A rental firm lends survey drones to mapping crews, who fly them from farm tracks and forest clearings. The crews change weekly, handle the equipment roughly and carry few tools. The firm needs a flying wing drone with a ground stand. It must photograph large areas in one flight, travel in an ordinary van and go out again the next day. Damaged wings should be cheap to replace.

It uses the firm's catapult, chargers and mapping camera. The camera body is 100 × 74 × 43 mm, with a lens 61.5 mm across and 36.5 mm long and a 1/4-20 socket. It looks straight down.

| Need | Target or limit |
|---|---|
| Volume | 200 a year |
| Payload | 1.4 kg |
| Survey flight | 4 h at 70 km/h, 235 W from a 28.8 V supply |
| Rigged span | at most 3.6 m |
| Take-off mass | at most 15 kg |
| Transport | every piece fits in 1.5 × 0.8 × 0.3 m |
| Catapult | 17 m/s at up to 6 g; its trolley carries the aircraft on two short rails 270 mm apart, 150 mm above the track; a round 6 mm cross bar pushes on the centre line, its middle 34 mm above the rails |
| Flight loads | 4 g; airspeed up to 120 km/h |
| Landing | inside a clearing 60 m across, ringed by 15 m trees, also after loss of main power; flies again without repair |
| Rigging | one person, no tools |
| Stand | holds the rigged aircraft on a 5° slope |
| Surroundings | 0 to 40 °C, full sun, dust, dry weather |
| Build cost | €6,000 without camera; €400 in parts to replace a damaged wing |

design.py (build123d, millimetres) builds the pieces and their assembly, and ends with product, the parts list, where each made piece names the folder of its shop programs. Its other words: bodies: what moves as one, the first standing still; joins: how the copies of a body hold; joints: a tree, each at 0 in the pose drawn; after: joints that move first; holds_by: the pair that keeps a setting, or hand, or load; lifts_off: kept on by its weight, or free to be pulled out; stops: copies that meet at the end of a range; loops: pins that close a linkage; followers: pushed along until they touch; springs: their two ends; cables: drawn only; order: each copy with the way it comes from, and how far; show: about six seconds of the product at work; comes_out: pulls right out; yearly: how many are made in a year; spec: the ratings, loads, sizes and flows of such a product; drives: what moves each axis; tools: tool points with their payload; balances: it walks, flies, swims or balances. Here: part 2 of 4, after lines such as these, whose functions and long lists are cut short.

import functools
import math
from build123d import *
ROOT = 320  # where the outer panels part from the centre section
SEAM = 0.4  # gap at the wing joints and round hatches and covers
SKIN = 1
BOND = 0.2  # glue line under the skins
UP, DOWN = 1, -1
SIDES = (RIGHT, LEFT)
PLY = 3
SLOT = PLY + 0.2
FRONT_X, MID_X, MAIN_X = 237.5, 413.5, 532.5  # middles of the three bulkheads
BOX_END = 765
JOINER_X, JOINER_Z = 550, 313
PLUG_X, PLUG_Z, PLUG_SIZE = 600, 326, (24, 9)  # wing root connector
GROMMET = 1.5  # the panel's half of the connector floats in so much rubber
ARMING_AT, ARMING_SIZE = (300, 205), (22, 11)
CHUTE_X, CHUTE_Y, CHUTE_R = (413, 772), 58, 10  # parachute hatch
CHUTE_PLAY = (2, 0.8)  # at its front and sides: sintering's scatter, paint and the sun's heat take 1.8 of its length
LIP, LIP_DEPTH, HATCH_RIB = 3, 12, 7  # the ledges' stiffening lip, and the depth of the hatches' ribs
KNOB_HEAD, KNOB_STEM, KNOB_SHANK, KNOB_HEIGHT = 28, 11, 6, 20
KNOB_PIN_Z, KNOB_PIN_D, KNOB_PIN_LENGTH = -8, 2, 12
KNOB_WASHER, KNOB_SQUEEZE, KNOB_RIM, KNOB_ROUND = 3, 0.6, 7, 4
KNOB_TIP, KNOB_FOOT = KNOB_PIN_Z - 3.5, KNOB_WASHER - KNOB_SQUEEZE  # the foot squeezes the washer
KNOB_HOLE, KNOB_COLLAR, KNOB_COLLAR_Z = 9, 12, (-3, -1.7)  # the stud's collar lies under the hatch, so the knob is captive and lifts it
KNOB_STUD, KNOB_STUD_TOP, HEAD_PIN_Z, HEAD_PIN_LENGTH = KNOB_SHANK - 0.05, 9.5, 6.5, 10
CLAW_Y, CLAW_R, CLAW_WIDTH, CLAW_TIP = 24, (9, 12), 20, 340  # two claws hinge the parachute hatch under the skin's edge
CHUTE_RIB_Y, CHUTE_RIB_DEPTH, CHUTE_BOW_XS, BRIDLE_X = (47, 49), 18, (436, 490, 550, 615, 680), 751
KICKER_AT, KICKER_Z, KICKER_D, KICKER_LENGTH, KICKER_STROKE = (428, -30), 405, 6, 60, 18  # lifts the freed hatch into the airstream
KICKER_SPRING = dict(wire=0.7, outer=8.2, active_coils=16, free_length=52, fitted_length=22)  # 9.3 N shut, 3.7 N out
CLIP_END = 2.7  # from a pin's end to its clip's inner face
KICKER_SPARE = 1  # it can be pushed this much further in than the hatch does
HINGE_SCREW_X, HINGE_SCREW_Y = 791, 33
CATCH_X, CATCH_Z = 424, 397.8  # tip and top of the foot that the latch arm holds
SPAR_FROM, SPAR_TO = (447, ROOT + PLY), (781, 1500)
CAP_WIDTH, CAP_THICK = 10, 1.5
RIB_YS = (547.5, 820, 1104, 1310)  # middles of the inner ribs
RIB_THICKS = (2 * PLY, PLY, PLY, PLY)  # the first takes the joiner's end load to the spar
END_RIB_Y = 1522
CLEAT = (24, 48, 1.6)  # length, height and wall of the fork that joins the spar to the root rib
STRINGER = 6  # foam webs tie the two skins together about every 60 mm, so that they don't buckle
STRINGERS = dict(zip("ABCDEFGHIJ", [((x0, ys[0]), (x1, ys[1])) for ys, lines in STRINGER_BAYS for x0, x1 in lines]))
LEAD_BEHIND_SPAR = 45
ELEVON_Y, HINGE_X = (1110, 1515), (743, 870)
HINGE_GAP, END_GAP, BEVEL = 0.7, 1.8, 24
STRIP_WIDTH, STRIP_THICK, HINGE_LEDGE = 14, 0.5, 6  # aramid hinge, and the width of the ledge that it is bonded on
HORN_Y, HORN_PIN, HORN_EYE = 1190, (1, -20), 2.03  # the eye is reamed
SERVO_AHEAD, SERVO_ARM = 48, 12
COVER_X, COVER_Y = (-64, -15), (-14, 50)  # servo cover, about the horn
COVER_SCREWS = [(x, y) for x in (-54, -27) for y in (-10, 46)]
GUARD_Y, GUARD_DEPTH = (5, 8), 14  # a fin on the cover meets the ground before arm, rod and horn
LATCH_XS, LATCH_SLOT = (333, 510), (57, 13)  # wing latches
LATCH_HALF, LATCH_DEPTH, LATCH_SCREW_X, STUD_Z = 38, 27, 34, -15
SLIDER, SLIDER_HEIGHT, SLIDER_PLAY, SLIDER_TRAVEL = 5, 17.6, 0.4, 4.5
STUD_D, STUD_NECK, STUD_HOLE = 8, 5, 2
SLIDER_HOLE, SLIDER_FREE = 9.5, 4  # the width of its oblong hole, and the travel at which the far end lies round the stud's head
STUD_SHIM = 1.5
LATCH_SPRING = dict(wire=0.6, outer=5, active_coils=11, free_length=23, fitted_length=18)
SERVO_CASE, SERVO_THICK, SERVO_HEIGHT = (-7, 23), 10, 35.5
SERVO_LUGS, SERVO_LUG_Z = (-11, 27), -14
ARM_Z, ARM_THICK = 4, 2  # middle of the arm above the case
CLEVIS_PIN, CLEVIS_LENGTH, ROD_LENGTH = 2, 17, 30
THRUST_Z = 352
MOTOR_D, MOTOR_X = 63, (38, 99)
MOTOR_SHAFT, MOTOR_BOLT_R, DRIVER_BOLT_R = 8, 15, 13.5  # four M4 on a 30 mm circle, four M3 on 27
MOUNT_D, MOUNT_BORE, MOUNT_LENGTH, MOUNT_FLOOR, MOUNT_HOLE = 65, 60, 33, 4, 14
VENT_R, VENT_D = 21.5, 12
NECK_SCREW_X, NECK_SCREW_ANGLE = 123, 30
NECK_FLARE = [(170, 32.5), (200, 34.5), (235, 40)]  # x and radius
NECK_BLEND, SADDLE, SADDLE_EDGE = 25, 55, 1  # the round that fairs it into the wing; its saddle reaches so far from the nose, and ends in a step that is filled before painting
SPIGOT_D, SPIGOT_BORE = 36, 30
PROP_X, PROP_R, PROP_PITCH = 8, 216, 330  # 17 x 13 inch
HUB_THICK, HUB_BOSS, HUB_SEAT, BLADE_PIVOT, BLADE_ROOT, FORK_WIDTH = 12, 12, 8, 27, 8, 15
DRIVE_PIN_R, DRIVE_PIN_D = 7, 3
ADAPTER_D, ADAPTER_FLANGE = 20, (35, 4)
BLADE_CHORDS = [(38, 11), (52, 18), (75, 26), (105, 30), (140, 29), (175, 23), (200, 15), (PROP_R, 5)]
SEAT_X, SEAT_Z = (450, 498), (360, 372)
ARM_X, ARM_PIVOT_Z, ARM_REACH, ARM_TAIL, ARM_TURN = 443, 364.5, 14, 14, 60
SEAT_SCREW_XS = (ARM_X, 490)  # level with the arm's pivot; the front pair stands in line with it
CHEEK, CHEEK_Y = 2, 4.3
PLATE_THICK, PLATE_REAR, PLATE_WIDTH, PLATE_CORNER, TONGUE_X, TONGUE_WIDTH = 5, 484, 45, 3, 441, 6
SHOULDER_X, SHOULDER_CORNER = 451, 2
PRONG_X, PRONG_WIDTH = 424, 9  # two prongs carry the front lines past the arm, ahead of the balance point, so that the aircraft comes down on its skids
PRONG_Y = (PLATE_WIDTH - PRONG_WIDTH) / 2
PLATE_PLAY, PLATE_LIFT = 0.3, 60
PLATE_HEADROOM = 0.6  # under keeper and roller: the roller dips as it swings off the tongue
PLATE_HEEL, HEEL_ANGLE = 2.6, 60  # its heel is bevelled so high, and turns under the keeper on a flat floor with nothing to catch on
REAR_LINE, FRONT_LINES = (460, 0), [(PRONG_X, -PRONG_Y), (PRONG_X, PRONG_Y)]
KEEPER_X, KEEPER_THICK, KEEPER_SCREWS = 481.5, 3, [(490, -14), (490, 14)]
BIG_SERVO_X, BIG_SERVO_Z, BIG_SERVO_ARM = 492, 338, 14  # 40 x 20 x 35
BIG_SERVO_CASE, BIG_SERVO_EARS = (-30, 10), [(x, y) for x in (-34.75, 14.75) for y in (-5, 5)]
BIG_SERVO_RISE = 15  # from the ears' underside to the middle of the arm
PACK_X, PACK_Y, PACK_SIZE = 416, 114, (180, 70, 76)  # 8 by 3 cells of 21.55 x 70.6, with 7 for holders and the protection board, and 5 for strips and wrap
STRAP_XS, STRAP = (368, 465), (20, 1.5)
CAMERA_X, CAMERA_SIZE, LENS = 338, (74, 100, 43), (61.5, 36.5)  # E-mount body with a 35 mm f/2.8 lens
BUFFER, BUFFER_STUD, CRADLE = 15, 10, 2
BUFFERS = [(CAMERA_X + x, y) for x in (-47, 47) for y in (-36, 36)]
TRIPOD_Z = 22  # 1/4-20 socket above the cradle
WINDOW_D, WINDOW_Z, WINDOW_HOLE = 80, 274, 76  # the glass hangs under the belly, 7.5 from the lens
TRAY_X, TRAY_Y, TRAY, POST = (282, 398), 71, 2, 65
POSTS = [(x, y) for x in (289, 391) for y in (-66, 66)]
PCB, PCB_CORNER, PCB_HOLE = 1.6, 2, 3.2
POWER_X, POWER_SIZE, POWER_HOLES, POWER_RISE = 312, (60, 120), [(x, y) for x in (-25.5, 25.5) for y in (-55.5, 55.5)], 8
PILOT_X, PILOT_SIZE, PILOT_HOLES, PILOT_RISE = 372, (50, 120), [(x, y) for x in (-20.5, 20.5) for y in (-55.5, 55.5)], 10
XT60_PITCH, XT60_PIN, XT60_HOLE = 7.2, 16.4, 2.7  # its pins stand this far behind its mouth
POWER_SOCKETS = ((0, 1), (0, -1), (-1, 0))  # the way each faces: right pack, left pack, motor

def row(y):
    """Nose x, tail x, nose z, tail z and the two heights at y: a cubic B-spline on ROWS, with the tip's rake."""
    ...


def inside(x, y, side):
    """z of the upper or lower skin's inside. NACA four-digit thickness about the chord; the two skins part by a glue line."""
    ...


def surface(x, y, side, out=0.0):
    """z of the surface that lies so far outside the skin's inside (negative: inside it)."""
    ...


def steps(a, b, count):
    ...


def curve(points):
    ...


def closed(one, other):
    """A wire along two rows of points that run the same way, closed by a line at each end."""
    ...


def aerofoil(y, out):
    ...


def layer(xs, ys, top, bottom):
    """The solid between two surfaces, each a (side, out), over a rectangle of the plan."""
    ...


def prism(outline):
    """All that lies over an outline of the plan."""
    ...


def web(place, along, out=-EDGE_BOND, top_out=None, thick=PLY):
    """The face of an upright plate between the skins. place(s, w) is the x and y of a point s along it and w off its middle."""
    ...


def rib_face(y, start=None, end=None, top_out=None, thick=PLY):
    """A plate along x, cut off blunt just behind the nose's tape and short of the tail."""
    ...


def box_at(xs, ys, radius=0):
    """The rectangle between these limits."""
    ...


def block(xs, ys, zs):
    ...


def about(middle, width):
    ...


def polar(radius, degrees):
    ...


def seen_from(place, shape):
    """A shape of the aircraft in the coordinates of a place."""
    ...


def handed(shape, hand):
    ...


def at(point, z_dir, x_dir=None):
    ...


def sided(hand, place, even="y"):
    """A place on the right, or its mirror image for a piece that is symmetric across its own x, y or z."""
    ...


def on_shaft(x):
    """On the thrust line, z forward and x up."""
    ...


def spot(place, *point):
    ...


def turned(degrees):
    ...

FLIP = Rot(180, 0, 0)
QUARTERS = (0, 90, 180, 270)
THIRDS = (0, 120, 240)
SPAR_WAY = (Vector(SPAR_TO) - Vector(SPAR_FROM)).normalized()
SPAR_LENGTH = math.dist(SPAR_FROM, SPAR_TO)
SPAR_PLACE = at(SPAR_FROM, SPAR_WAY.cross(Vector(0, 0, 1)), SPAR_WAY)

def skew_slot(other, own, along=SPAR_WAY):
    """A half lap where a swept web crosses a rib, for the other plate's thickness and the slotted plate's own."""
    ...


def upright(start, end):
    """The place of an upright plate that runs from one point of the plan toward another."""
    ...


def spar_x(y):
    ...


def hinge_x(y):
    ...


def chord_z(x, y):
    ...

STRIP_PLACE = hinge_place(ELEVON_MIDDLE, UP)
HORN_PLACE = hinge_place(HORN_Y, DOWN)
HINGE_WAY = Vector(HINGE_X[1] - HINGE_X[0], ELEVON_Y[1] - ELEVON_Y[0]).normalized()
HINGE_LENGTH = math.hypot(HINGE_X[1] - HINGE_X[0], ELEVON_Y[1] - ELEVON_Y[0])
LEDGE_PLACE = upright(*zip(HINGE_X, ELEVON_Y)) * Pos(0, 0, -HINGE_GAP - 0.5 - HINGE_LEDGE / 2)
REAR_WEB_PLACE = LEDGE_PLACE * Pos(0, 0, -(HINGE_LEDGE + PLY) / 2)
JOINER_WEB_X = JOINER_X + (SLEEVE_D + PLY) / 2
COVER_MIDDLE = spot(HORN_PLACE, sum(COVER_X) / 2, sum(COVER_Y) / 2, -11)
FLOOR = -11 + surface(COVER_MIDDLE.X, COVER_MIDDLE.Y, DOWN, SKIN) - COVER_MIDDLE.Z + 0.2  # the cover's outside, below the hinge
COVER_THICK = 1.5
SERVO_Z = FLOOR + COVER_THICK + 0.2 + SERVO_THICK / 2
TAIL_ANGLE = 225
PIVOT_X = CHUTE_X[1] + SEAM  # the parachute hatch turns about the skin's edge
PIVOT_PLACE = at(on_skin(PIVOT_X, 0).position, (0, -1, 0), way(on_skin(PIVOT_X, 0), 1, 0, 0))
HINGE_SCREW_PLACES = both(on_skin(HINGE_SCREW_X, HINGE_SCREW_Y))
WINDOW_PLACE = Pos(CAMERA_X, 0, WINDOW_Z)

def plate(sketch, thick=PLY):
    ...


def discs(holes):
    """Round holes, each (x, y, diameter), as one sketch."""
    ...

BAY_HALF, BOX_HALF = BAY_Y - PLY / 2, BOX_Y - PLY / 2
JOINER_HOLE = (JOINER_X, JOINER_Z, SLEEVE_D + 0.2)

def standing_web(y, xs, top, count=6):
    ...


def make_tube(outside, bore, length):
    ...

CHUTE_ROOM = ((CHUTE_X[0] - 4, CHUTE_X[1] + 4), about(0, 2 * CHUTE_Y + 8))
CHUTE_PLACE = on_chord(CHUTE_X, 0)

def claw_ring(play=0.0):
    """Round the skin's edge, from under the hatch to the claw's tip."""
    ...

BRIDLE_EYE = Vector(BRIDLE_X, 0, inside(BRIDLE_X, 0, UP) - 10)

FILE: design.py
def make_chute_hatch():
    """Once it has swung off its claws, it draws the canopy out by the bridle. Ribs"""
    with BuildSketch() as beams:
        for hand in SIDES:
            add(box_at((CHUTE_BOW_XS[0] - 1.5, BRIDLE_X), [hand * y for y in CHUTE_RIB_Y]))
        add(box_at(about(BRIDLE_X, 3), about(0, 2 * CHUTE_RIB_Y[1])))
    with BuildSketch() as bows:
        for x in CHUTE_BOW_XS:
            add(box_at(about(x, 3), about(0, sum(CHUTE_RIB_Y))))
    with BuildSketch() as claw:
        Polygon((-CLAW_R[0] - 1, 0), polar(CLAW_R[1] - 0.5, 225), (BRIDLE_X - PIVOT_X, -HATCH_RIB), (BRIDLE_X - PIVOT_X, 0), align=None)
        add(claw_ring())
    with BuildPart() as ribs:
        add(layer(*CHUTE_ROOM, (UP, SKIN / 2), (UP, -CHUTE_RIB_DEPTH)) & prism(beams.sketch))
        add(layer(*CHUTE_ROOM, (UP, SKIN / 3), (UP, -HATCH_RIB - 1)) & prism(bows.sketch))
    with BuildPart() as claws:
        for hand in SIDES:
            with BuildSketch(Plane(PIVOT_PLACE).offset(hand * CLAW_Y)):
                add(claw.sketch)
            extrude(amount=CLAW_WIDTH / 2, both=True)
        add(layer((BRIDLE_X - 5, PIVOT_X + 3), about(0, 80), (UP, 10), (UP, SKIN / 4)), mode=Mode.SUBTRACT)
    with BuildPart() as hatch:
        add(layer(*CHUTE_ROOM, (UP, SKIN), (UP, 0)))
        add(prism(box_at((CHUTE_X[0] - SEAM + CHUTE_PLAY[0], CHUTE_X[1]), about(0, 2 * (CHUTE_Y + SEAM - CHUTE_PLAY[1])), CHUTE_R)), mode=Mode.INTERSECT)
        add([ribs.part, claws.part])
        with Locations(at(BRIDLE_EYE, (1, 0, 0))):
            Cylinder(2, 5, mode=Mode.SUBTRACT)
        with BuildSketch(Plane.XZ):  # the catch
            top = inside(CATCH_X + 12, 0, UP) + 0.4
            Polygon((CATCH_X, CATCH_Z), (CATCH_X, CATCH_Z - 3.5), (CATCH_X + 14.5, CATCH_Z - 3.5), (CATCH_X + 14.5, top), (CATCH_X + 9, top), (CATCH_X + 9, CATCH_Z), align=None)
        extrude(amount=7, both=True)
        with BuildSketch(Plane.XZ.offset(-KICKER_AT[1])):  # the kicker's pad, which leads its push into the first bow
            xs = (KICKER_AT[0] - 5, CHUTE_BOW_XS[0])
            Polygon(*[(x, KICKER_Z) for x in xs], *[(x, inside(x, KICKER_AT[1], UP) + SKIN / 2) for x in xs[::-1]], align=None)
        extrude(amount=5, both=True)
        with BuildSketch(Plane.YZ.offset(CATCH_X)):  # the catch's ramp, on which the arm draws the hatch down
            Polygon((2, CATCH_Z), (7, CATCH_Z - 1.5), (7, CATCH_Z), align=None)
        extrude(amount=9, mode=Mode.SUBTRACT)
    return seen_from(CHUTE_PLACE, hatch.part)


def make_hinge_block():
    """Bonded between the skins at the tail."""
    side = Plane(PIVOT_PLACE)
    with BuildPart() as hinge:
        add(layer((CHUTE_X[1] - 2, HINGE_SCREW_X + 9), about(0, 80), (UP, -BOND / 2), (DOWN, -BOND)))
        with BuildSketch(side):
            add(box_at((-10, 0.2), (-20, 5)))
        extrude(amount=45, both=True, mode=Mode.SUBTRACT)
        for hand in SIDES:
            with BuildSketch(side.offset(hand * CLAW_Y)):
                add(claw_ring(0.3))
            extrude(amount=CLAW_WIDTH / 2 + 0.3, both=True, mode=Mode.SUBTRACT)
        with Locations(*HINGE_SCREW_PLACES):
            Hole(2.5, 9.5)
    return hinge.part


def make_kicker_guide():
    """Bonded to the mid bulkhead."""
    bottom, cup, seat = KICKER_STROKE + CLIP_END - KICKER_LENGTH, KICKER_SPRING["outer"] / 2 + 0.3, -KICKER_SPRING["fitted_length"]
    with BuildPart() as guide:
        with BuildSketch(Plane.XY.offset(bottom)):
            Circle(6)
            add(box_at((MID_X + PLY / 2 - KICKER_AT[0], 0), about(0, 4)))
            add(box_at((MID_X + PLY / 2 - KICKER_AT[0], MID_X + PLY / 2 + 2 - KICKER_AT[0]), about(0, 16)))
            Circle(KICKER_D / 2 + 0.2, mode=Mode.SUBTRACT)
        extrude(amount=-KICKER_SPARE - bottom)
        with BuildSketch():
            Circle(cup)
        extrude(amount=seat, mode=Mode.SUBTRACT)
    return guide.part


KNOB_BORE = KNOB_STUD_TOP + 0.5 - KNOB_FOOT


def make_knob():
    with BuildPart() as knob:
        with BuildSketch(Plane.XZ):
            stem, head, under = KNOB_STEM / 2, KNOB_HEAD / 2, KNOB_HEIGHT - KNOB_RIM
            Polygon((0, KNOB_FOOT), (stem, KNOB_FOOT), (stem, under), (head - 1, under), (head, under + 1), (head, KNOB_HEIGHT), (0, KNOB_HEIGHT), align=None)
        revolve(axis=Axis.Z)
        fillet(knob.edges().filter_by(GeomType.CIRCLE).sort_by(Axis.Z)[-1], KNOB_ROUND)
        with Locations(Pos(0, 0, KNOB_FOOT) * FLIP):
            Hole(KNOB_SHANK / 2, KNOB_BORE)
        with Locations(Location((0, 0, HEAD_PIN_Z), (0, 90, 0))):
            Cylinder(KNOB_PIN_D / 2, KNOB_STEM + 1, mode=Mode.SUBTRACT)
    return knob.part


def make_knob_stud():
    """The quarter-turn stud, pinned in the knob above the hatch"""
    r, collar, (low, high) = KNOB_STUD / 2, KNOB_COLLAR / 2, KNOB_COLLAR_Z
    with BuildPart() as stud:
        add(revolved((0, KNOB_TIP), (r - 0.5, KNOB_TIP), (r, KNOB_TIP + 0.5), (r, low), (collar, low), (collar, high), (r, high), (r, KNOB_STUD_TOP - 0.5), (r - 0.5, KNOB_STUD_TOP), (0, KNOB_STUD_TOP)))
        with Locations(*[Location((0, 0, z), (0, 90, 0)) for z in (KNOB_PIN_Z, HEAD_PIN_Z)]):
            Cylinder(KNOB_PIN_D / 2, KNOB_STEM, mode=Mode.SUBTRACT)
    return stud.part


def make_latch_bracket():
    """Carries the latch servo on the mid bulkhead."""
    back = SERVO_THICK / 2
    with BuildPart() as bracket:
        add(block((SERVO_LUGS[0] - 3.5, SERVO_LUGS[1] + 3.5), (back + 0.2, back + 2), (-SERVO_HEIGHT + 4, -3)))
        with BuildSketch(Plane.XZ.offset(-1)):
            with Locations(*[(x, SERVO_LUG_Z) for x in SERVO_LUGS]):
                Rectangle(7, 10)
        extrude(amount=-back)
        with Locations(*[at((x, 1, SERVO_LUG_Z), (0, -1, 0)) for x in SERVO_LUGS]):
            Hole(0.85, 10)
    return bracket.part


# ================================================================ outer panels
CAP_DEPTH = -BOND - CAP_THICK - 0.1  # what lies under a spar cap ends here
CLEAT_FLOOR = 1.2  # between the spar's web and the root rib
SPAR_START = (PLY / 2 * SPAR_WAY.X + CLEAT_FLOOR) / SPAR_WAY.Y


def on_spar(s, w):
    point = spot(SPAR_PLACE, s, 0, w)
    return point.X, point.Y


def make_spar_web():
    with BuildSketch() as outline:
        add(web(on_spar, steps(SPAR_START, SPAR_LENGTH, 30), CAP_DEPTH))
        for y, thick in zip(RIB_YS, RIB_THICKS):
            add(box_at(about((y - SPAR_FROM[1]) / SPAR_WAY.Y, skew_slot(thick, PLY)), (chord_z(spar_x(y), y), 420)), mode=Mode.SUBTRACT)
        for s, d in ((58, 36), (118, 32), (175, 28), (300, 22), (360, 18), (420, 16)):
            add(discs([(s, chord_z(*on_spar(s, 0)), d)]), mode=Mode.SUBTRACT)
    return plate(outline)


def make_spar_cleat():
    """A fork, bonded to the root rib and to both sides of the spar's web."""
    length, height, wall = CLEAT
    with BuildPart() as cleat:
        with BuildSketch():
            add(box_at(about(0, 36), (0, wall)))
            with Locations(Location(SPAR_WAY * (length / 2), (0, 0, math.degrees(math.atan2(SPAR_WAY.Y, SPAR_WAY.X))))):
                Rectangle(length + 4, SLOT + 2 * wall)
                Rectangle(length + 8, SLOT, mode=Mode.SUBTRACT)
            add(box_at(about(0, 40), (-5, 0)), mode=Mode.SUBTRACT)
            add(box_at(about(0, 36), (0, CLEAT_FLOOR)))
        extrude(amount=height / 2, both=True)
    return cleat.part


def make_joiner_web():
    """Along the sleeve, from rib to rib: with the spar and the skins it boxes the joiner in."""
    with BuildSketch() as outline:
        add(web(lambda y, w: (JOINER_WEB_X + w, y), steps(ROOT + PLY, RIB_YS[0] - RIB_THICKS[0] / 2, 8)))
        add(discs([(352, 344, 28), (392, 340, 22), (428, 337, 16)]), mode=Mode.SUBTRACT)
    return plate(outline)


def make_stringer(letter):
    start, end = STRINGERS[letter]
    plan = lambda s, w: tuple(spot(upright(start, end), s, 0, w))[:2]
    with BuildSketch() as outline:
        add(web(plan, steps(0, math.dist(start, end), 8), -BOND / 4, thick=STRINGER))
    return plate(outline, STRINGER)


def make_spar_cap(hand, side):
    """A pultruded strip, as it lies bonded to the skin"""
    sections = []
    for y in steps(SPAR_FROM[1] + BOND, SPAR_TO[1], 30):
        xs = about(spar_x(y), CAP_WIDTH / SPAR_WAY.Y)
        sections.append(Wire.make_polygon([(xs[i], y, surface(xs[i], y, side, out)) for i, out in ((0, -BOND / 2), (1, -BOND / 2), (1, -BOND / 2 - CAP_THICK), (0, -BOND / 2 - CAP_THICK))]))
    with BuildPart() as cap:
        add(handed(Solid.make_loft(sections), hand))
    return cap.part


def rear_web_x(y):
    return REAR_WEB_PLACE.position.X + (y - REAR_WEB_PLACE.position.Y) * HINGE_WAY.X / HINGE_WAY.Y


def rear_lap(y):
    """The rear web drops into this slot in a rib."""
    return box_at(about(rear_web_x(y), skew_slot(PLY, PLY, HINGE_WAY)), (chord_z(rear_web_x(y), y), 420))


def make_rib(number):
    """Inner rib 0 to 3, from the root outward"""
    y, thick = RIB_YS[number], RIB_THICKS[number]
    x = spar_x(y)
    end = rear_web_x(y - thick / 2) + PLY / 2 / HINGE_WAY.Y if y > ELEVON_Y[0] else None  # at the hinge ledge
    with BuildSketch() as outline:
        add(rib_face(y, end=end, thick=thick))
        if number >= 2:
            add(rear_lap(y), mode=Mode.SUBTRACT)
        add(box_at(about(x, skew_slot(PLY, thick)), (200, chord_z(x, y))), mode=Mode.SUBTRACT)
        for side in (UP, DOWN):
            xs = about(x, CAP_WIDTH + 3)
            floor = side * min(side * surface(v, y + w, side, CAP_DEPTH) for v in xs for w in about(0, thick))
            add(box_at(xs, (floor, floor + side * 12)), mode=Mode.SUBTRACT)
        holes = [(x - 55, 0.5), (x + LEAD_BEHIND_SPAR * (2 if number == 0 else 1), 0.45)] + [(x - 115, 0.55)] * (number == 0)
        add(discs([(v, chord_z(v, y), round(share * (inside(v, y, UP) - inside(v, y, DOWN)))) for v, share in holes]), mode=Mode.SUBTRACT)
        if number == 0:
            add(discs([JOINER_HOLE]), mode=Mode.SUBTRACT)
    return plate(outline, thick)


def make_end_rib():
    with BuildSketch() as outline:
        add(rib_face(END_RIB_Y, end=row(END_RIB_Y)[1] - 18))
        add(rear_lap(END_RIB_Y), mode=Mode.SUBTRACT)
    return plate(outline)


def make_rear_web():
    """Closes the wing ahead of the elevon: it is bonded to both skins, and half-lapped with the last three ribs."""
    plan = lambda s, w: tuple(spot(REAR_WEB_PLACE, s, 0, w))[:2]
    along = lambda y: (y - REAR_WEB_PLACE.position.Y) / HINGE_WAY.Y
    ys, overhang = (*RIB_YS[2:], END_RIB_Y), 7
    with BuildSketch() as outline:
        add(web(plan, steps(along(ys[0] - overhang), along(ys[-1] + overhang), 16)))
        for y in ys:
            add(box_at(about(along(y), skew_slot(PLY, PLY, HINGE_WAY)), (200, chord_z(rear_web_x(y), y))), mode=Mode.SUBTRACT)
    return plate(outline)


def make_hinge_ledge():
    """Bonded to the rear web and the lower skin. The hinge strip is bedded in filled epoxy between it and the upper skin"""
    ends = (-2, HINGE_LENGTH + 2)
    plan = lambda s, w: tuple(spot(LEDGE_PLACE, s, 0, w))[:2]
    strip = Plane(STRIP_PLACE).offset(-STRIP_THICK / 2 - 0.02)
    under_strip = lambda x, y: strip.origin.Z - ((x - strip.origin.X) * strip.z_dir.X + (y - strip.origin.Y) * strip.z_dir.Y) / strip.z_dir.Z
    with BuildSketch() as outline:
        floor = [Vector(s, max(surface(*plan(s, w), DOWN, -BOND / 4) for w in about(0, HINGE_LEDGE))) for s in steps(*ends, 12)]
        top = [Vector(s, under_strip(*plan(s, HINGE_LEDGE / 2))) for s in ends[::-1]]
        add(Face(Wire([curve(floor), *Wire.make_polygon([floor[-1], *top, floor[0]], close=False).edges()])))
    return plate(outline, HINGE_LEDGE)


def make_hinge_strip():
    with BuildSketch() as outline:
        Rectangle(STRIP_WIDTH, HINGE_LENGTH - 16)
    return plate(outline, STRIP_THICK)


def elevon_section(y, out, front, rear):
    """From front behind the hinge, bevelled below it, to rear before the trailing edge."""
    x, tail = hinge_x(y) + front, row(y)[1] - rear
    axis_z = inside(x, y, UP) - 1
    foot = x + (axis_z - inside(x + 4, y, DOWN) + out) * math.tan(math.radians(BEVEL)) / HINGE_WAY.Y
    top = [Vector(v, y, surface(v, y, UP, out)) for v in steps(x, tail, 4)]
    bottom = [Vector(v, y, surface(v, y, DOWN, out)) for v in steps(tail, foot, 4)]
    knee = Vector(x, y, axis_z - (out <= 0))
    return Wire([curve(top), Edge.make_line(top[-1], bottom[0]), curve(bottom), Edge.make_line(bottom[-1], knee), Edge.make_line(knee, top[0])])


@functools.cache
def right_elevon():
    with BuildPart() as elevon:
        add(Solid.make_loft([elevon_section(y, SKIN, HINGE_GAP, 0) for y in steps(*ELEVON_Y, 8)]))
        for ys in ((ELEVON_Y[0] - 1, HORN_Y - 20), (HORN_Y + 10, ELEVON_Y[1] - 90)):  # hollow
            add(Solid.make_loft([elevon_section(y, -0.1, STRIP_WIDTH / 2 + 2.5, 10) for y in steps(*ys, 4)]), mode=Mode.SUBTRACT)
        with Locations(*[at((hinge_x(y) + 22, y, inside(hinge_x(y) + 22, y, DOWN) + 1.5), (0, 0, 1)) for y in (HORN_Y + 25, ELEVON_Y[1] - 105)]):
            Hole(2, 4)  # lets the powder out, and drains
        with Locations(STRIP_PLACE * Pos(0, 0, STRIP_THICK / 2 + 0.1)):  # an open rebate: the hinge strip is pressed up against its lip on the bench
            Box(STRIP_WIDTH + 0.6, HINGE_LENGTH - 14, 20, align=(Align.CENTER, Align.CENTER, Align.MAX), mode=Mode.SUBTRACT)
        with BuildSketch(Plane(HORN_PLACE * Rot(90, 0, 0))):  # the horn
            pin = Vector(HORN_PIN)
            Polygon(pin + polar(3, 150), pin + polar(3, 300), (27, -9), (8.5, -8), align=None)
            with Locations(pin):
                Circle(3)
                Circle(HORN_EYE / 2, mode=Mode.SUBTRACT)
        extrude(amount=ARM_THICK / 2, both=True)
    return elevon.part


ELEVON_PLACE = STRIP_PLACE * turned(44)


def make_elevon(hand):
    """It lies on the diagonal of its own coordinates."""
    return seen_from(sided(hand, ELEVON_PLACE), handed(right_elevon(), hand))


def make_servo_cover(hand):
    """Carries the elevon servo on two blocks."""
    lugs = [(x - SERVO_AHEAD, ARM_Z - SERVO_LUG_Z) for x in SERVO_LUGS]
    with BuildPart() as cover:
        with BuildSketch(Plane.XY.offset(FLOOR)):
            add(box_at(COVER_X, COVER_Y, 3))
            add(box_at((-SERVO_AHEAD - 12, -SERVO_AHEAD + 24), about(0, 7.5), 2), mode=Mode.SUBTRACT)  # the arm swings here
            add(discs([(*p, 2.5) for p in COVER_SCREWS]), mode=Mode.SUBTRACT)
        extrude(amount=COVER_THICK)
        with BuildSketch(Plane.XY.offset(FLOOR)):
            with Locations(*lugs):
                Rectangle(7, 10)
        extrude(amount=SERVO_Z - 1 - FLOOR)
        with BuildSketch(Plane.XZ.offset(-GUARD_Y[0])):  # the guard
            front, rear, low = COVER_X[0] + 1, COVER_X[1] - 1, FLOOR - GUARD_DEPTH
            Polygon((front, FLOOR), (front + GUARD_DEPTH, low), (rear - 3, low), (rear, low + 4), (rear, FLOOR), align=None)
        extrude(amount=GUARD_Y[0] - GUARD_Y[1])
        with Locations(*[(*p, SERVO_Z) for p in lugs]):
            Hole(0.85, 10)
    return handed(cover.part, hand)


def make_servo_frame(hand):
    """Bonded inside the lower skin round the servo cover."""
    top = FLOOR + COVER_THICK
    skin = layer(about(COVER_MIDDLE.X, 100), about(COVER_MIDDLE.Y, 120), (DOWN, -BOND / 2), (DOWN, 6))
    with BuildPart() as frame:
        add(block((COVER_X[0] + 2, COVER_X[1] + 3.8), (COVER_Y[0] - 7, COVER_Y[1] + 7), (FLOOR - 1, top + 7)))
        add(skin.moved(HORN_PLACE.inverse()), mode=Mode.SUBTRACT)
        add(block((COVER_X[0] - 1, COVER_X[1] + SEAM), (COVER_Y[0] - SEAM, COVER_Y[1] + SEAM), (FLOOR - 2, top)), mode=Mode.SUBTRACT)
        add(block((COVER_X[0] - 1, COVER_X[1] + SEAM), (COVER_Y[0] + 8, COVER_Y[1] - 8), (FLOOR, top + 8)), mode=Mode.SUBTRACT)
        with Locations(*[(*p, top + 7) for p in COVER_SCREWS]):
            Hole(0.85, 10)
    return handed(frame.part, hand)


CREST = 21  # the slider's thumb grip
SPRING_END = 30


def make_latch_housing():
    """Screwed to the root rib, which closes its pocket; the finger well shows through the skin."""
    window = (CREST + SLIDER_TRAVEL) / 2 + 0.8
    with BuildPart() as housing:
        with BuildSketch(Plane.YZ):
            Polygon((0, -LATCH_DEPTH), (15, -LATCH_DEPTH), (15, -2.8), (0, 0), align=None)
        extrude(amount=LATCH_HALF, both=True)
        add(block(about(0, LATCH_SLOT[0]), (0, LATCH_SLOT[1]), (-4.2, 1)), mode=Mode.SUBTRACT)
        with BuildSketch(Plane.XZ):
            add(box_at(about(0, 2 * SPRING_END), about(STUD_Z, SLIDER_HEIGHT + SLIDER_PLAY)))  # its ends stop the slider, in line with the spring
            add(box_at(about(0, 2 * window), (STUD_Z, 0)))
        extrude(amount=-SLIDER - SLIDER_PLAY, mode=Mode.SUBTRACT)
        with BuildSketch(Plane.XZ):
            add(discs([(0, STUD_Z, SLIDER_HOLE), *[(end * LATCH_SCREW_X, STUD_Z, 2.3) for end in SIDES]]))
        extrude(amount=-20, mode=Mode.SUBTRACT)
        for end in SIDES:
            add(block((end * 7, end * 29), (SLIDER + 2.3, 16), (-LATCH_DEPTH + 2, -6.5)), mode=Mode.SUBTRACT)
    return housing.part


def make_latch_slider():
    """One end of its oblong hole, which is wider than the stud, rides up the cone and drops behind the head; slid aft, it lets the head through."""
    front, heel = -(CREST + SLIDER_TRAVEL) / 2, SPRING_END - LATCH_SPRING["fitted_length"]
    with BuildSketch() as outline:
        add(box_at((-SPRING_END, SPRING_END - SLIDER_TRAVEL), about(STUD_Z, SLIDER_HEIGHT), 1))
        add(box_at((heel, SPRING_END), about(STUD_Z, LATCH_SPRING["outer"] + 0.6)), mode=Mode.SUBTRACT)  # the spring lies between two long guides
        add(box_at((5 - SPRING_END, -14), about(STUD_Z, 7.6), 2.5), mode=Mode.SUBTRACT)
        add(box_at((front, front + CREST), (STUD_Z, -0.6), 1))
        with Locations(*[(front + CREST * k / 4, 0.6) for k in (1, 2, 3)]):
            Circle(2, mode=Mode.SUBTRACT)
        far, catch = -SLIDER_FREE - SLIDER_HOLE / 2, STUD_NECK / 2 + 0.3
        with Locations(((far + catch) / 2, STUD_Z)):
            SlotOverall(catch - far, SLIDER_HOLE, mode=Mode.SUBTRACT)
    return plate(outline, SLIDER)


STUD_THREAD, STUD_RELIEF = 13, (3.8, 2)
STUD_GROOVE = (PLY - STUD_SHIM - 0.3, PLY + SLIDER + SLIDER_PLAY + 0.3)
STUD_CONE, STUD_POINT = (STUD_GROOVE[1] + 1.5, STUD_GROOVE[1] + 9.5), 3
SLIDER_Y = (SLIDER + SLIDER_PLAY) / 2


def make_latch_stud():
    """M5 through the centre's root rib."""
    head, neck, root = STUD_D / 2, STUD_NECK / 2, STUD_RELIEF[0] / 2
    with BuildPart() as stud:
        with BuildSketch(Plane.XZ):
            Polygon((0, -STUD_THREAD), (root, -STUD_THREAD), (2.5, 2.5 - root - STUD_THREAD), (2.5, -STUD_RELIEF[1]), (root, -STUD_RELIEF[1]), (root, 0), (head, 0), (head, STUD_GROOVE[0]),
                    (neck, STUD_GROOVE[0]), (neck, STUD_GROOVE[1]), (head, STUD_GROOVE[1]), (head, STUD_CONE[0]), (STUD_POINT / 2, STUD_CONE[1]), (0, STUD_CONE[1]), align=None)
        revolve(axis=Axis.Z)
        with Locations(at((0, 0, sum(STUD_GROOVE) / 2), (0, 1, 0))):  # a bar holds it here while its nut is tightened
            Cylinder(STUD_HOLE / 2, STUD_D, mode=Mode.SUBTRACT)
    return stud.part


def make_spring(spring):
    return make_tube(spring["outer"], spring["outer"] - 2 * spring["wire"], spring["fitted_length"])


# ================================================================ propeller drive
MOUNT_END = MOTOR_X[1] + MOUNT_LENGTH
NECK_SCREWS = [on_shaft(NECK_SCREW_X) * turned(-NECK_SCREW_ANGLE + a) * Rot(0, 90, 0) for a in QUARTERS]


def revolved(*points):
    """A solid of revolution about z, from its half section (radius, z)."""
    return Solid.revolve(Face(Wire.make_polygon([(r, 0, z) for r, z in points])), 360, Axis.Z)


def make_neck():
    """Its saddle blends into the leading edge and is bonded round it; its spigot carries the motor's load to the front bulkhead."""
    front, seat, end = NECK_SCREW_X - 9, MOUNT_BORE / 2 - 0.1, FRONT_X + PLY / 2
    axis, bonded = Axis((0, 0, THRUST_Z), (1, 0, 0)), SKIN + 0.15
    with BuildPart() as neck:
        with BuildSketch(Plane.XY.offset(THRUST_Z)):
            with BuildLine():
                flare = Spline(*NECK_FLARE, tangents=((1, 0), (1, 0.2)))
                Polyline(flare @ 1, (NECK_FLARE[-1][0], 0), (front, 0), (front, seat - 0.8), (front + 0.8, seat), (MOUNT_END, seat), (MOUNT_END, NECK_FLARE[0][1]), flare @ 0)
            make_face()
        revolve(axis=axis)
        add(Solid.make_loft([aerofoil(y, bonded + SADDLE_EDGE) for y in steps(-80, 80, 5)]) & block((front, 270), (-90, 90), about(THRUST_Z, 160)))
        fillet(neck.edges(Select.NEW), NECK_BLEND)
        with BuildSketch(Plane.XY.offset(THRUST_Z)):
            SlotCenterPoint((front, 0), (row(0)[0], 0), 2 * SADDLE)
            split(bisect_by=Plane.XZ, keep=Keep.BOTTOM)
        revolve(axis=axis, mode=Mode.INTERSECT)
        add(Solid.make_loft([aerofoil(y, bonded) for y in steps(-96, 96, 6)]), mode=Mode.SUBTRACT)
        with BuildSketch(Plane(on_shaft(end))):
            Circle(SPIGOT_D / 2)
        extrude(amount=end - 180)
        with BuildSketch(Plane.XY.offset(THRUST_Z)):  # air and the motor's leads pass through
            Polygon((front, 0), (end, 0), (end, SPIGOT_BORE / 2), (186, SPIGOT_BORE / 2), (176, seat - 0.5), (MOUNT_END + 8, seat - 0.5), (MOUNT_END, 23), (front, 23), align=None)
        revolve(axis=axis, mode=Mode.SUBTRACT)
        with Locations(*[place * Pos(0, 0, MOUNT_D / 2) for place in NECK_SCREWS]):
            Hole(2.5, 12)
    return neck.part


def make_motor_mount():
    """A cup, its floor on z = 0 against the motor's base."""
    with BuildPart() as mount:
        outside, bore = MOUNT_D / 2, MOUNT_BORE / 2
        add(revolved((MOUNT_HOLE / 2, 0), (outside - 0.5, 0), (outside, -0.5), (outside, -MOUNT_LENGTH), (bore + 0.5, -MOUNT_LENGTH), (bore, 0.5 - MOUNT_LENGTH), (bore, -MOUNT_FLOOR), (MOUNT_HOLE / 2, -MOUNT_FLOOR)))
        with PolarLocations(MOTOR_BOLT_R, 4, 45):
            Hole(2.25, MOUNT_FLOOR)
        with PolarLocations(VENT_R, 4):
            Hole(VENT_D / 2, MOUNT_FLOOR)
        with Locations(*[on_shaft(MOTOR_X[1]).inverse() * place * Pos(0, 0, outside) for place in NECK_SCREWS]):
            Cylinder(2.25, 8, mode=Mode.SUBTRACT)
    return mount.part


def make_lead_bush():
    """Keeps the motor's leads off the edge of the mount's lower vent"""
    with BuildPart() as bush:
        add(revolved((5, -0.2), (VENT_D / 2 + 0.1, -0.2), (VENT_D / 2 + 0.1, -MOUNT_FLOOR), (7.5, -MOUNT_FLOOR), (7.5, -MOUNT_FLOOR - 1.5), (5, -MOUNT_FLOOR - 1.5)))
    return bush.part


# The bought outrunner, its base on z = 0
MOTOR_LENGTH = MOTOR_X[1] - MOTOR_X[0]
BELL_Z, STATOR_Z, STATOR_D = (7, 53), (17, 41), 53
MOTOR_BEARING_ZS = (1, 43)  # 688, 8 x 16 x 5


def make_motor_base():
    with BuildPart() as base:
        add(revolved((8, 0), (MOTOR_D / 2, 0), (MOTOR_D / 2, 6), (MOTOR_D / 2 - 2, 6), (MOTOR_D / 2 - 2, 4), (19, 4), (19, 8), (10, 10), (10, 48), (8, 48), (8, 43), (6.5, 43), (6.5, 6), (8, 6)))
        with PolarLocations(MOTOR_BOLT_R, 4, 45):
            Cylinder(2, 20, mode=Mode.SUBTRACT)
        with PolarLocations(VENT_R + 1, 4):
            Cylinder(VENT_D / 2 - 1, 20, mode=Mode.SUBTRACT)
    return base.part


def make_motor_stator():
    """Twelve wound teeth."""
    with BuildPart() as stator:
        with BuildSketch(Plane.XY.offset(STATOR_Z[0])):
            Circle(STATOR_D / 2)
            Circle(STATOR_D / 2 - 1.5, mode=Mode.SUBTRACT)
            with PolarLocations(STATOR_D / 2, 12, 15):
                Rectangle(5, 2.5, mode=Mode.SUBTRACT)
            with PolarLocations(19, 12):
                Rectangle(13, 4)
            Circle(14)
            Circle(10, mode=Mode.SUBTRACT)
        extrude(amount=STATOR_Z[1] - STATOR_Z[0])
        for angle in range(0, 360, 30):
            with BuildSketch(Plane(polar(15, angle) + Vector(0, 0, sum(STATOR_Z) / 2), x_dir=(0, 0, 1), z_dir=polar(1, angle))):
                SlotOverall(STATOR_Z[1] - STATOR_Z[0] + 11, 7.5)
            extrude(amount=9.2)
    return stator.part


def make_motor_bell():
    """The steel can with its fourteen magnets."""
    with BuildPart() as bell:
        with BuildSketch(Plane.XY.offset(BELL_Z[0])):
            Circle(MOTOR_D / 2)
            Circle(MOTOR_D / 2 - 1.8, mode=Mode.SUBTRACT)
        extrude(amount=BELL_Z[1] - BELL_Z[0] + 4)
        with BuildSketch(Plane.XY.offset(STATOR_Z[0])):
            with PolarLocations(STATOR_D / 2 + 2, 14):
                Rectangle(3, 9.5)
        extrude(amount=STATOR_Z[1] - STATOR_Z[0])
    return bell.part


def make_motor_cap():
    """The vented front of the bell."""
    rim = MOTOR_D / 2
    with BuildPart() as cap:
        add(revolved((MOTOR_SHAFT / 2, 48.2), (5.2, 48.2), (5.2, 50), (9, 50), (9, BELL_Z[1]), (rim - 1.8, BELL_Z[1]), (rim - 1.8, BELL_Z[1] + 4), (rim - 0.5, BELL_Z[1] + 4),
                     (rim - 3, MOTOR_LENGTH - 1), (19, MOTOR_LENGTH), (MOTOR_SHAFT / 2, MOTOR_LENGTH)))
        with Locations((0, 0, MOTOR_LENGTH)):
            with PolarLocations(DRIVER_BOLT_R, 4, 45):
                Hole(1.5, 10)
        with BuildSketch(Plane.XY.offset(BELL_Z[1])):
            with PolarLocations(23.3, 6, 30):
                SlotOverall(15, 9.5, rotation=90)
        extrude(amount=10, mode=Mode.SUBTRACT)
    return cap.part


def make_motor_shaft():
    """With its shim and retaining ring behind the rear bearing."""
    r = MOTOR_SHAFT / 2
    with BuildPart() as shaft:
        add(revolved((0, -2), (r, -2), (r, -0.1), (5.2, -0.1), (5.2, 0.9), (r, 0.9), (r, MOTOR_LENGTH + 3.5), (r - 0.5, MOTOR_LENGTH + 4), (0, MOTOR_LENGTH + 4)))
    return shaft.part

ADAPTER_LENGTH = MOTOR_X[0] - PROP_X - HUB_THICK / 2  # from the motor's cap to the hub
ADAPTER_TIP, ADAPTER_SEAT = ADAPTER_LENGTH + HUB_THICK - 1, HUB_SEAT - 0.03
HUB_SCREW_DEPTH, DRIVE_PIN_DEPTH, PILOT_DEPTH = 18, 7, 6


def make_prop_adapter():
    """Located on the motor's shaft, bolted to its cap; the hub sits on its spigot."""
    flange, thick, body, seat, tip = ADAPTER_FLANGE[0] / 2, ADAPTER_FLANGE[1], ADAPTER_D / 2, ADAPTER_SEAT / 2, ADAPTER_TIP
    with BuildPart() as adapter:
        add(revolved((0, 0), (flange - 0.5, 0), (flange, 0.5), (flange, thick - 0.5), (flange - 0.5, thick), (body, thick), (body, ADAPTER_LENGTH - 0.5), (body - 0.5, ADAPTER_LENGTH),
                     (seat, ADAPTER_LENGTH), (seat, tip - 0.5), (seat - 0.5, tip), (0, tip)))
        with Locations(FLIP):
            Hole(MOTOR_SHAFT / 2 + 0.01, PILOT_DEPTH)
        with Locations((0, 0, tip)):  # M5
            Hole(2.5, HUB_SCREW_DEPTH)
        with Locations((0, 0, thick)):
            with PolarLocations(DRIVER_BOLT_R, 4, 45):
                Hole(1.7, thick)
        with Locations((-DRIVE_PIN_R, 0, ADAPTER_LENGTH)):
            Hole(DRIVE_PIN_D / 2, DRIVE_PIN_DEPTH)
    return adapter.part


def hub_outline():
    with BuildSketch() as outline:
        Circle(HUB_BOSS)
        with PolarLocations((BLADE_PIVOT + 6) / 2, 3):
            Rectangle(BLADE_PIVOT + 6, FORK_WIDTH)
        fillet([v for v in outline.vertices() if Vector(v).length < HUB_BOSS + 1], 3.5)
        with PolarLocations(BLADE_PIVOT + 5, 3):
            SlotOverall(30, BLADE_ROOT + 0.04, mode=Mode.SUBTRACT)
    return outline.sketch


def make_prop_hub():
    with BuildPart() as hub:
        extrude(hub_outline(), amount=HUB_THICK / 2, both=True)
        Cylinder(HUB_SEAT / 2, HUB_THICK, mode=Mode.SUBTRACT)
        with Locations((-DRIVE_PIN_R, 0, 0)):
            Cylinder(DRIVE_PIN_D / 2 + 0.05, HUB_THICK, mode=Mode.SUBTRACT)
        with Locations(*[turned(a) * Location((BLADE_PIVOT, 0, 0), (90, 0, 0)) for a in THIRDS]):
            Cylinder(1.55, FORK_WIDTH, mode=Mode.SUBTRACT)
    return hub.part


def make_blade():
    """A bought folding blade along x; z is forward. 8 mm root, 3 mm pivot."""
    sections = []
    for r, chord in [(BLADE_PIVOT + 4, 7.6), *BLADE_CHORDS]:
        pitch = min(math.atan(PROP_PITCH / (2 * math.pi * r)), math.radians(48))
        thick = max(7.4 - (r - BLADE_PIVOT - 4) * 0.12, chord * 0.09, 0.9)
        plane = Plane((r, 0, 0), x_dir=(0, math.cos(pitch), math.sin(pitch)), z_dir=(1, 0, 0))
        back, face = ([plane.from_local_coords((chord / 2 * u, side * (0.15 + (thick / 2 - 0.15) * (1 - u * u)), 0)) for u in steps(-1, 1, 4)] for side in (UP, DOWN))
        sections.append(closed(back, face))
    with BuildPart() as blade:
        add(Solid.make_loft(sections))
        with BuildSketch(Plane.XZ):
            with Locations((BLADE_PIVOT + 2, 0)):
                SlotOverall(15, 11)
            with Locations((BLADE_PIVOT, 0)):
                Circle(1.53, mode=Mode.SUBTRACT)
        extrude(amount=BLADE_ROOT / 2, both=True)
        with BuildSketch(Plane.XZ):  # the heel, which meets the fork's floor
            Polygon(*[(BLADE_PIVOT + x, z) for x, z in ((-5, 0), (0, 5), (-9, 5), (-9, 3.5))], align=None)
        extrude(amount=BLADE_ROOT / 4, both=True)
    return blade.part


# ================================================================ canopy release
EAR_Y, EAR_X = (CHEEK_Y + CHEEK / 2 + 0.2, 12), ARM_X - 5
RECESS_Z = SEAT_Z[1] - PLATE_THICK - PLATE_HEADROOM
SEAT_WINDOW = ((SEAT_X[0] + 5, SEAT_X[1] - 5), (28.5, 41.5))
RAMP_X, RAMP_RISE = SHOULDER_X - PLATE_PLAY, SEAT_Z[1] - RECESS_Z  # its foot and its height


def recess_outline():
    """Open to the front beside the ears, where the prongs pass."""
    with BuildSketch(mode=Mode.PRIVATE) as outline:
        add(box_at((ARM_X, PLATE_REAR + PLATE_PLAY), about(0, PLATE_WIDTH + 2 * PLATE_PLAY)))
        fillet(outline.vertices().group_by(Axis.X)[-1], PLATE_CORNER + PLATE_PLAY)
        add(box_at((EAR_X, RAMP_X), about(0, 2 * EAR_Y[1])), mode=Mode.SUBTRACT)
    return outline.sketch


def seat_outline():
    with BuildSketch(mode=Mode.PRIVATE) as outline:
        add(box_at((EAR_X, SEAT_X[1]), about(0, 2 * BOX_HALF)))
        for hand in SIDES:  # between each ear and the rail that takes the front screw
            add(box_at((EAR_X - 5, SEAT_X[0]), (hand * EAR_Y[1], hand * SEAT_WINDOW[1][1]), 3.5), mode=Mode.SUBTRACT)
        add(box_at((EAR_X - 5, SEAT_X[0] + 1), about(0, 2 * EAR_Y[0]), 3.1), mode=Mode.SUBTRACT)
    return outline.sketch


def make_release_seat():
    with BuildPart() as seat:
        with BuildSketch(Plane.XY.offset(SEAT_Z[0])):
            add(seat_outline())
            for hand in SIDES:
                add(box_at(SEAT_WINDOW[0], [hand * y for y in SEAT_WINDOW[1]], 4), mode=Mode.SUBTRACT)
            add(discs([(*REAR_LINE, 8), *[(*p, 4) for p in KEEPER_SCREWS]]), mode=Mode.SUBTRACT)
        extrude(amount=SEAT_Z[1] - SEAT_Z[0])
        with BuildSketch(Plane.XY.offset(RECESS_Z)):
            add(recess_outline())
        extrude(amount=RAMP_RISE, mode=Mode.SUBTRACT)
        with BuildSketch(Plane.XZ):  # the ramps
            Polygon((RAMP_X, RECESS_Z), (RAMP_X, SEAT_Z[1]), (RAMP_X - RAMP_RISE, SEAT_Z[1]), align=None)
        extrude(amount=EAR_Y[1], both=True, mode=Mode.SUBTRACT)
        with Locations(at((ARM_X, 0, ARM_PIVOT_Z), (0, 1, 0))):
            Cylinder(1.5, 2 * EAR_Y[1], mode=Mode.SUBTRACT)
        with Locations(*[at((x, hand * BOX_HALF, ARM_PIVOT_Z), (0, hand, 0)) for x in SEAT_SCREW_XS for hand in SIDES]):
            Hole(2, BOX_HALF - SEAT_WINDOW[1][1] + 2)
    return seat.part


def release_plate_blank():
    with BuildSketch() as outline:
        add(box_at((SHOULDER_X, PLATE_REAR), about(0, PLATE_WIDTH)))
        fillet(outline.vertices().group_by(Axis.X)[-1], PLATE_CORNER)
        add(box_at((TONGUE_X, SHOULDER_X), about(0, TONGUE_WIDTH)))
        for x, y in FRONT_LINES:
            add(box_at((x, SHOULDER_X), about(y, PRONG_WIDTH)))
        add(discs([(*p, PRONG_WIDTH) for p in FRONT_LINES]))
        fillet([v for v in outline.vertices() if abs(v.X - SHOULDER_X) < 0.01 and abs(v.Y) < PRONG_Y], SHOULDER_CORNER)
        add(discs([(*p, 4) for p in (REAR_LINE, *FRONT_LINES)]), mode=Mode.SUBTRACT)
    return plate(outline, PLATE_THICK)


def make_release_plate():
    """The riser's three lines, all of one length, are tied in its holes; they lift it out once the roller has left its tongue."""
    low = -PLATE_THICK / 2
    with BuildPart() as part:
        add(release_plate_blank())
        with BuildSketch(Plane.XZ):  # the heel's bevel
            knee = Vector(PLATE_REAR, low + PLATE_HEEL)
            Polygon(knee - polar(PLATE_THICK, HEEL_ANGLE), knee + Vector(1, -PLATE_THICK), knee + polar(1, HEEL_ANGLE), align=None)
        extrude(amount=PLATE_WIDTH, both=True, mode=Mode.SUBTRACT)
    return part.part


def make_keeper():
    """Overhangs the release plate's rear edge."""
    with BuildSketch() as outline:
        add(box_at((KEEPER_X, SEAT_X[1] - 1), about(0, PLATE_WIDTH), 2))
        add(discs([(*p, 4.5) for p in KEEPER_SCREWS]), mode=Mode.SUBTRACT)
    return plate(outline, KEEPER_THICK)


CHEEK_HOLES = [(0, 0, 3.05), (0, ARM_REACH, 4.1), (*tuple(polar(ARM_TAIL, TAIL_ANGLE))[:2], CLEVIS_PIN + 0.1)]


def make_release_cheek():
    """About its pivot. The roller stands straight above it, so the canopy's pull doesn't reach the servo."""
    tail = polar(ARM_TAIL, TAIL_ANGLE)
    with BuildSketch() as outline:
        SlotCenterPoint((0, ARM_REACH / 2), (0, ARM_REACH), 9.5)
        SlotCenterPoint(tail / 2, tail, 6.5)
        add(discs(CHEEK_HOLES), mode=Mode.SUBTRACT)
    return plate(outline, CHEEK)


SERVO_WEB_Y = CHEEK_Y + BIG_SERVO_RISE + PLY / 2


def make_servo_web():
    with BuildSketch() as outline:
        add(standing_web(SERVO_WEB_Y, (BIG_SERVO_X - 19, MAIN_X - PLY / 2), SEAT_Z[0]))
        add(box_at(about(BIG_SERVO_X, 20.5), (BIG_SERVO_Z + BIG_SERVO_CASE[0] - 0.25, BIG_SERVO_Z + BIG_SERVO_CASE[1] + 0.25)), mode=Mode.SUBTRACT)
        add(discs([(BIG_SERVO_X + y, BIG_SERVO_Z + x, 3.4) for x, y in BIG_SERVO_EARS]), mode=Mode.SUBTRACT)
    return plate(outline)


def make_parachute():
    """The 2.7 m canopy, packed in its bag."""
    with BuildPart() as pack:
        with BuildSketch(Plane.XZ) as side:
            xs = steps(JOINER_X + 18, BOX_END - 25, 8)
            add(Face(closed([Vector(x, inside(x, 0, DOWN) + 0.1) for x in xs], [Vector(x, inside(x, BOX_HALF, UP) - HATCH_RIB - 2) for x in xs])))
            fillet(side.vertices(), 9)
        extrude(amount=CHUTE_RIB_Y[0] - 1, both=True)
    return pack.part


# ================================================================ servos and push rods, bought
def make_servo_case():
    with BuildPart() as case:
        add(block(SERVO_CASE, about(0, SERVO_THICK), (-SERVO_HEIGHT, 0)))
        fillet(case.edges().filter_by(Axis.Z), 1)
        with BuildSketch(Plane.XZ):
            add(box_at((SERVO_LUGS[0] - 3, SERVO_LUGS[1] + 3), about(SERVO_LUG_Z, 8), 2))
            add(discs([(x, SERVO_LUG_Z, 2.4) for x in SERVO_LUGS]), mode=Mode.SUBTRACT)
        extrude(amount=1, both=True)
        Hole(3, 6)
    return case.part


def make_servo_output(base=0):
    """25-tooth spline, with the arm's screw."""
    with BuildPart() as output:
        add(revolved((0, base - 5.95), (2.95, base - 5.95), (2.95, base + ARM_Z - 1), (1.5, base + ARM_Z - 1), (1.5, base + ARM_Z + 1), (2.7, base + ARM_Z + 1), (2.2, base + ARM_Z + 2.3), (0, base + ARM_Z + 2.3)))
    return output.part


def make_servo_arm(reach, base=0, eye=True):
    with BuildPart() as arm:
        with BuildSketch(Plane.XY.offset(base + ARM_Z - ARM_THICK / 2)):
            Circle(4.2)
            Polygon((0, -3.6), (reach, -2.5), (reach, 2.5), (0, 3.6), align=None)
            with Locations((reach, 0)):
                Circle(2.5)
                if eye:
                    Circle(CLEVIS_PIN / 2 + 0.03, mode=Mode.SUBTRACT)
            Circle(1.5, mode=Mode.SUBTRACT)
        extrude(amount=ARM_THICK)
        add(revolved((2.95, base + 0.5), (4.2, base + 0.5), (4.2, base + ARM_Z - 1), (2.95, base + ARM_Z - 1)))
    return arm.part


BIG_SERVO_TOP = BIG_SERVO_RISE - ARM_Z


def make_big_servo_case():
    with BuildPart() as case:
        add(block(BIG_SERVO_CASE, about(0, 20), (BIG_SERVO_TOP - 35, BIG_SERVO_TOP)))
        fillet(case.edges().filter_by(Axis.Z), 1)
        with BuildSketch():
            add(box_at((BIG_SERVO_CASE[0] - 7.5, BIG_SERVO_CASE[1] + 7.5), about(0, 18), 1.5))
            add(discs([(*p, 3.4) for p in BIG_SERVO_EARS]), mode=Mode.SUBTRACT)
        extrude(amount=2.5)
        with Locations((0, 0, BIG_SERVO_TOP)):
            Hole(3, 6)
    return case.part


def make_clevis():
    """Its pin on z, its M3 socket along x."""
    with BuildPart() as clevis:
        with BuildSketch():
            with Locations((4.25, 0)):
                SlotOverall(13, 4.5)
            Circle(CLEVIS_PIN / 2, mode=Mode.SUBTRACT)
        extrude(amount=2.7, both=True)
        with Locations(Location((CLEVIS_LENGTH - 4.5, 0, 0), (0, 90, 0))):
            Cylinder(2.3, 9)
            Cylinder(1.5, 10, mode=Mode.SUBTRACT)
        Box(16, 6, ARM_THICK + 0.3, mode=Mode.SUBTRACT)
    return clevis.part


# ================================================================ equipment
def make_case(length, width, height, radius=2):
    """A bought unit in its case or sleeve, standing on z = 0."""
    with BuildPart() as case:
        with BuildSketch():
            RectangleRounded(length, width, radius)
        extrude(amount=height)
        chamfer(case.faces().sort_by(Axis.Z)[-1].edges(), min(radius / 2, 1))
    return case.part


def make_battery():
    with BuildPart() as pack:
        Box(*PACK_SIZE, align=(Align.CENTER, Align.CENTER, Align.MIN))
        fillet(pack.edges(), 3)
    return pack.part


def make_strap():
    """Round the pack, through the deck's slots."""
    with BuildPart() as strap:
        with BuildSketch(Plane.YZ):
            add(box_at(about(0, PACK_SIZE[1] + 2 * STRAP[1]), (-PLY - STRAP[1], PACK_SIZE[2] + STRAP[1]), 2))
            add(box_at(about(0, PACK_SIZE[1]), (-PLY, PACK_SIZE[2]), 0.5), mode=Mode.SUBTRACT)
        extrude(amount=STRAP[0] / 2, both=True)
    return strap.part


PAD_THICK = MAIN_X - PLY / 2 - PACK_X - PACK_SIZE[0] / 2


def make_battery_pad():
    with BuildSketch() as outline:
        RectangleRounded(PACK_SIZE[1] - 6, 26, 3)
    return plate(outline, PAD_THICK)


STOP_WIDTH, STOP_HEIGHT = 8, 6


def make_battery_stop():
    """Bonded to the deck; the pack drops in behind it."""
    with BuildSketch() as outline:
        RectangleRounded(STOP_WIDTH, PACK_SIZE[1] - 6, 2)
    return plate(outline, STOP_HEIGHT)


CRADLE_TAB, CRADLE_BACK = 40, CAMERA_SIZE[0] / 2
CRADLE_TOP, TRIPOD_HOLE = CRADLE + TRIPOD_Z + 11, 6.8


def cradle_floor():
    with BuildSketch(mode=Mode.PRIVATE) as floor:
        RectangleRounded(112, CAMERA_SIZE[1] - 2, 8)
        add(box_at((CRADLE_BACK - CRADLE - 2, 70), about(0, CRADLE_TAB + 6)), mode=Mode.SUBTRACT)
        add(box_at((20, CRADLE_BACK - CRADLE), about(0, CRADLE_TAB)))
        add(discs([(0, 0, LENS[0] + 2), *[(x - CAMERA_X, y, 4.5) for x, y in BUFFERS]]), mode=Mode.SUBTRACT)
    return floor.sketch


def make_cradle():
    """About the lens, its underside on z = 0; the tab takes the camera's 1/4-20 screw."""
    with BuildPart() as cradle:
        extrude(cradle_floor(), amount=CRADLE)
        with BuildSketch(Plane.XZ):
            with Locations((CRADLE_BACK - CRADLE, 2 * CRADLE)):
                Circle(2 * CRADLE)
                Circle(CRADLE, mode=Mode.SUBTRACT)
                Rectangle(10, 10, align=(Align.MIN, Align.MAX), mode=Mode.INTERSECT)
            add(box_at((CRADLE_BACK, CRADLE_BACK + CRADLE), (2 * CRADLE, CRADLE_TOP)))
        extrude(amount=CRADLE_TAB / 2, both=True)
        with Locations(at((CRADLE_BACK + CRADLE, 0, CRADLE + TRIPOD_Z), (1, 0, 0))):
            Hole(TRIPOD_HOLE / 2, CRADLE)
    return cradle.part


def make_camera():
    with BuildPart() as camera:
        Box(*CAMERA_SIZE, align=(Align.CENTER, Align.CENTER, Align.MIN))
        fillet(camera.edges(), 3)
        add(revolved((0, 0), (LENS[0] / 2, 0), (LENS[0] / 2, 2 - LENS[1]), (LENS[0] / 2 - 2, -LENS[1]), (20, -LENS[1]), (16, 3 - LENS[1]), (0, 2 - LENS[1])))
        with Locations(at((CRADLE_BACK, 0, TRIPOD_Z), (1, 0, 0))):
            Hole(6.35 / 2, 7)  # 1/4-20 UNC
    return camera.part


def make_bezel():
    """Bonded under the belly, its spigot in the skin's hole; the window is bedded in its rebate from below."""
    glass, hole, room = WINDOW_D / 2, WINDOW_HOLE / 2, (about(CAMERA_X, 110), about(0, 110))
    ring = lambda outside: prism(discs([(CAMERA_X, 0, 2 * outside)]) - discs([(CAMERA_X, 0, 2 * (hole - 2))]))
    with BuildPart() as bezel:
        with Locations(WINDOW_PLACE):
            add(revolved((glass + 1.5, -1), (glass + 2.5, -1), (glass + 3, 0), (glass + 3, 20), (glass + 1, 20), (glass + 1, 3.3), (glass - 5, 3.3), (glass - 5, 2), (glass + 1, 2), (glass + 1, -0.5)))
        add(layer(*room, (DOWN, -30), (DOWN, SKIN + 0.9)), mode=Mode.SUBTRACT)
        add(layer(*room, (DOWN, SKIN + BOND / 2), (DOWN, SKIN + 1.5)) & ring(glass + 9))
        add(layer(*room, (DOWN, 0), (DOWN, SKIN + 0.6)) & ring(hole - 0.3))
    return bezel.part


def make_disc(diameter, height):
    with BuildPart() as disc:
        Cylinder(diameter / 2, height, align=(Align.CENTER, Align.CENTER, Align.MIN))
    return disc.part


def make_tray():
    with BuildSketch() as outline:
        add(box_at(TRAY_X, about(0, 2 * TRAY_Y), 4))
        add(discs([(*p, 3.4) for p in POSTS + POWER_FEET + PILOT_FEET]), mode=Mode.SUBTRACT)
        for x in (POWER_X, PILOT_X):
            add(box_at(about(x, 30), about(0, 64), 8), mode=Mode.SUBTRACT)
    return plate(outline, TRAY)


POWER_FEET = [(POWER_X + x, y) for x, y in POWER_HOLES]
PILOT_FEET = [(PILOT_X + x, y) for x, y in PILOT_HOLES]


POWER_PINS = [(x * (POWER_SIZE[0] / 2 - XT60_PIN) + y * d, y * (POWER_SIZE[1] / 2 - XT60_PIN) + x * d) for x, y in POWER_SOCKETS for d in about(0, XT60_PITCH)]


def make_board(size, holes, pins=()):
    with BuildPart() as board:
        with BuildSketch():
            RectangleRounded(*size, PCB_CORNER)
            add(discs([(*p, PCB_HOLE) for p in holes] + [(*p, XT60_HOLE) for p in pins]), mode=Mode.SUBTRACT)
        extrude(amount=PCB)
    return board.part


def make_root_connector(pins):
    """Half of a keyed six-pole connector, its mating face on z = 0."""
    with BuildPart() as half:
        with BuildSketch():
            RectangleRounded(*PLUG_SIZE, 1)
        extrude(amount=-14)
        with BuildSketch():
            with GridLocations(6, 4, 3, 2):
                Circle(0.75 if pins else 0.8)
        extrude(amount=6 if pins else -7, mode=Mode.ADD if pins else Mode.SUBTRACT)
        mouths = half.edges().filter_by(GeomType.CIRCLE).filter_by(lambda edge: edge.radius < 0.9).group_by(Axis.Z)[-1]
        chamfer(mouths, 0.5 if pins else 0.7)  # lead-in
    return half.part


def make_plug_grommet():
    """Round the panel's half of the connector, so that it follows the other half."""
    with BuildPart() as grommet:
        with BuildSketch():
            RectangleRounded(*(side + 2 * GROMMET for side in PLUG_SIZE), 1)
            RectangleRounded(*PLUG_SIZE, 1, mode=Mode.SUBTRACT)
        extrude(amount=-PLY)
    return grommet.part


def make_arming_socket():
    with BuildPart() as socket:
        with BuildSketch():
            RectangleRounded(*ARMING_SIZE, 2)
        extrude(amount=22)
        with BuildSketch():
            RectangleRounded(ARMING_SIZE[0] - 3, ARMING_SIZE[1] - 3, 1)
        extrude(amount=10, mode=Mode.SUBTRACT)
    return socket.part


def make_arming_collar():
    """Bonded inside the belly; it takes the pull on the socket."""
    with BuildPart() as collar:
        for grow, height in ((16, 8), (4.3, 18)):
            with BuildSketch(Plane(ARMING_PLACE)):
                RectangleRounded(ARMING_SIZE[0] + grow, ARMING_SIZE[1] + grow, 4)
                RectangleRounded(ARMING_SIZE[0] + 0.3, ARMING_SIZE[1] + 0.3, 2.1, mode=Mode.SUBTRACT)
            extrude(amount=height + 4)
        add(layer(about(ARMING_AT[0], 50), about(ARMING_AT[1], 40), (DOWN, -BOND / 2), (DOWN, 20)), mode=Mode.SUBTRACT)
    return collar.part


def make_arming_plug():
    with BuildPart() as plug:
        with BuildSketch():
            RectangleRounded(ARMING_SIZE[0] - 3, ARMING_SIZE[1] - 3, 1)
        extrude(amount=9.5)
        with BuildSketch():
            RectangleRounded(*ARMING_SIZE, 2)
        extrude(amount=-9)
    return plug.part
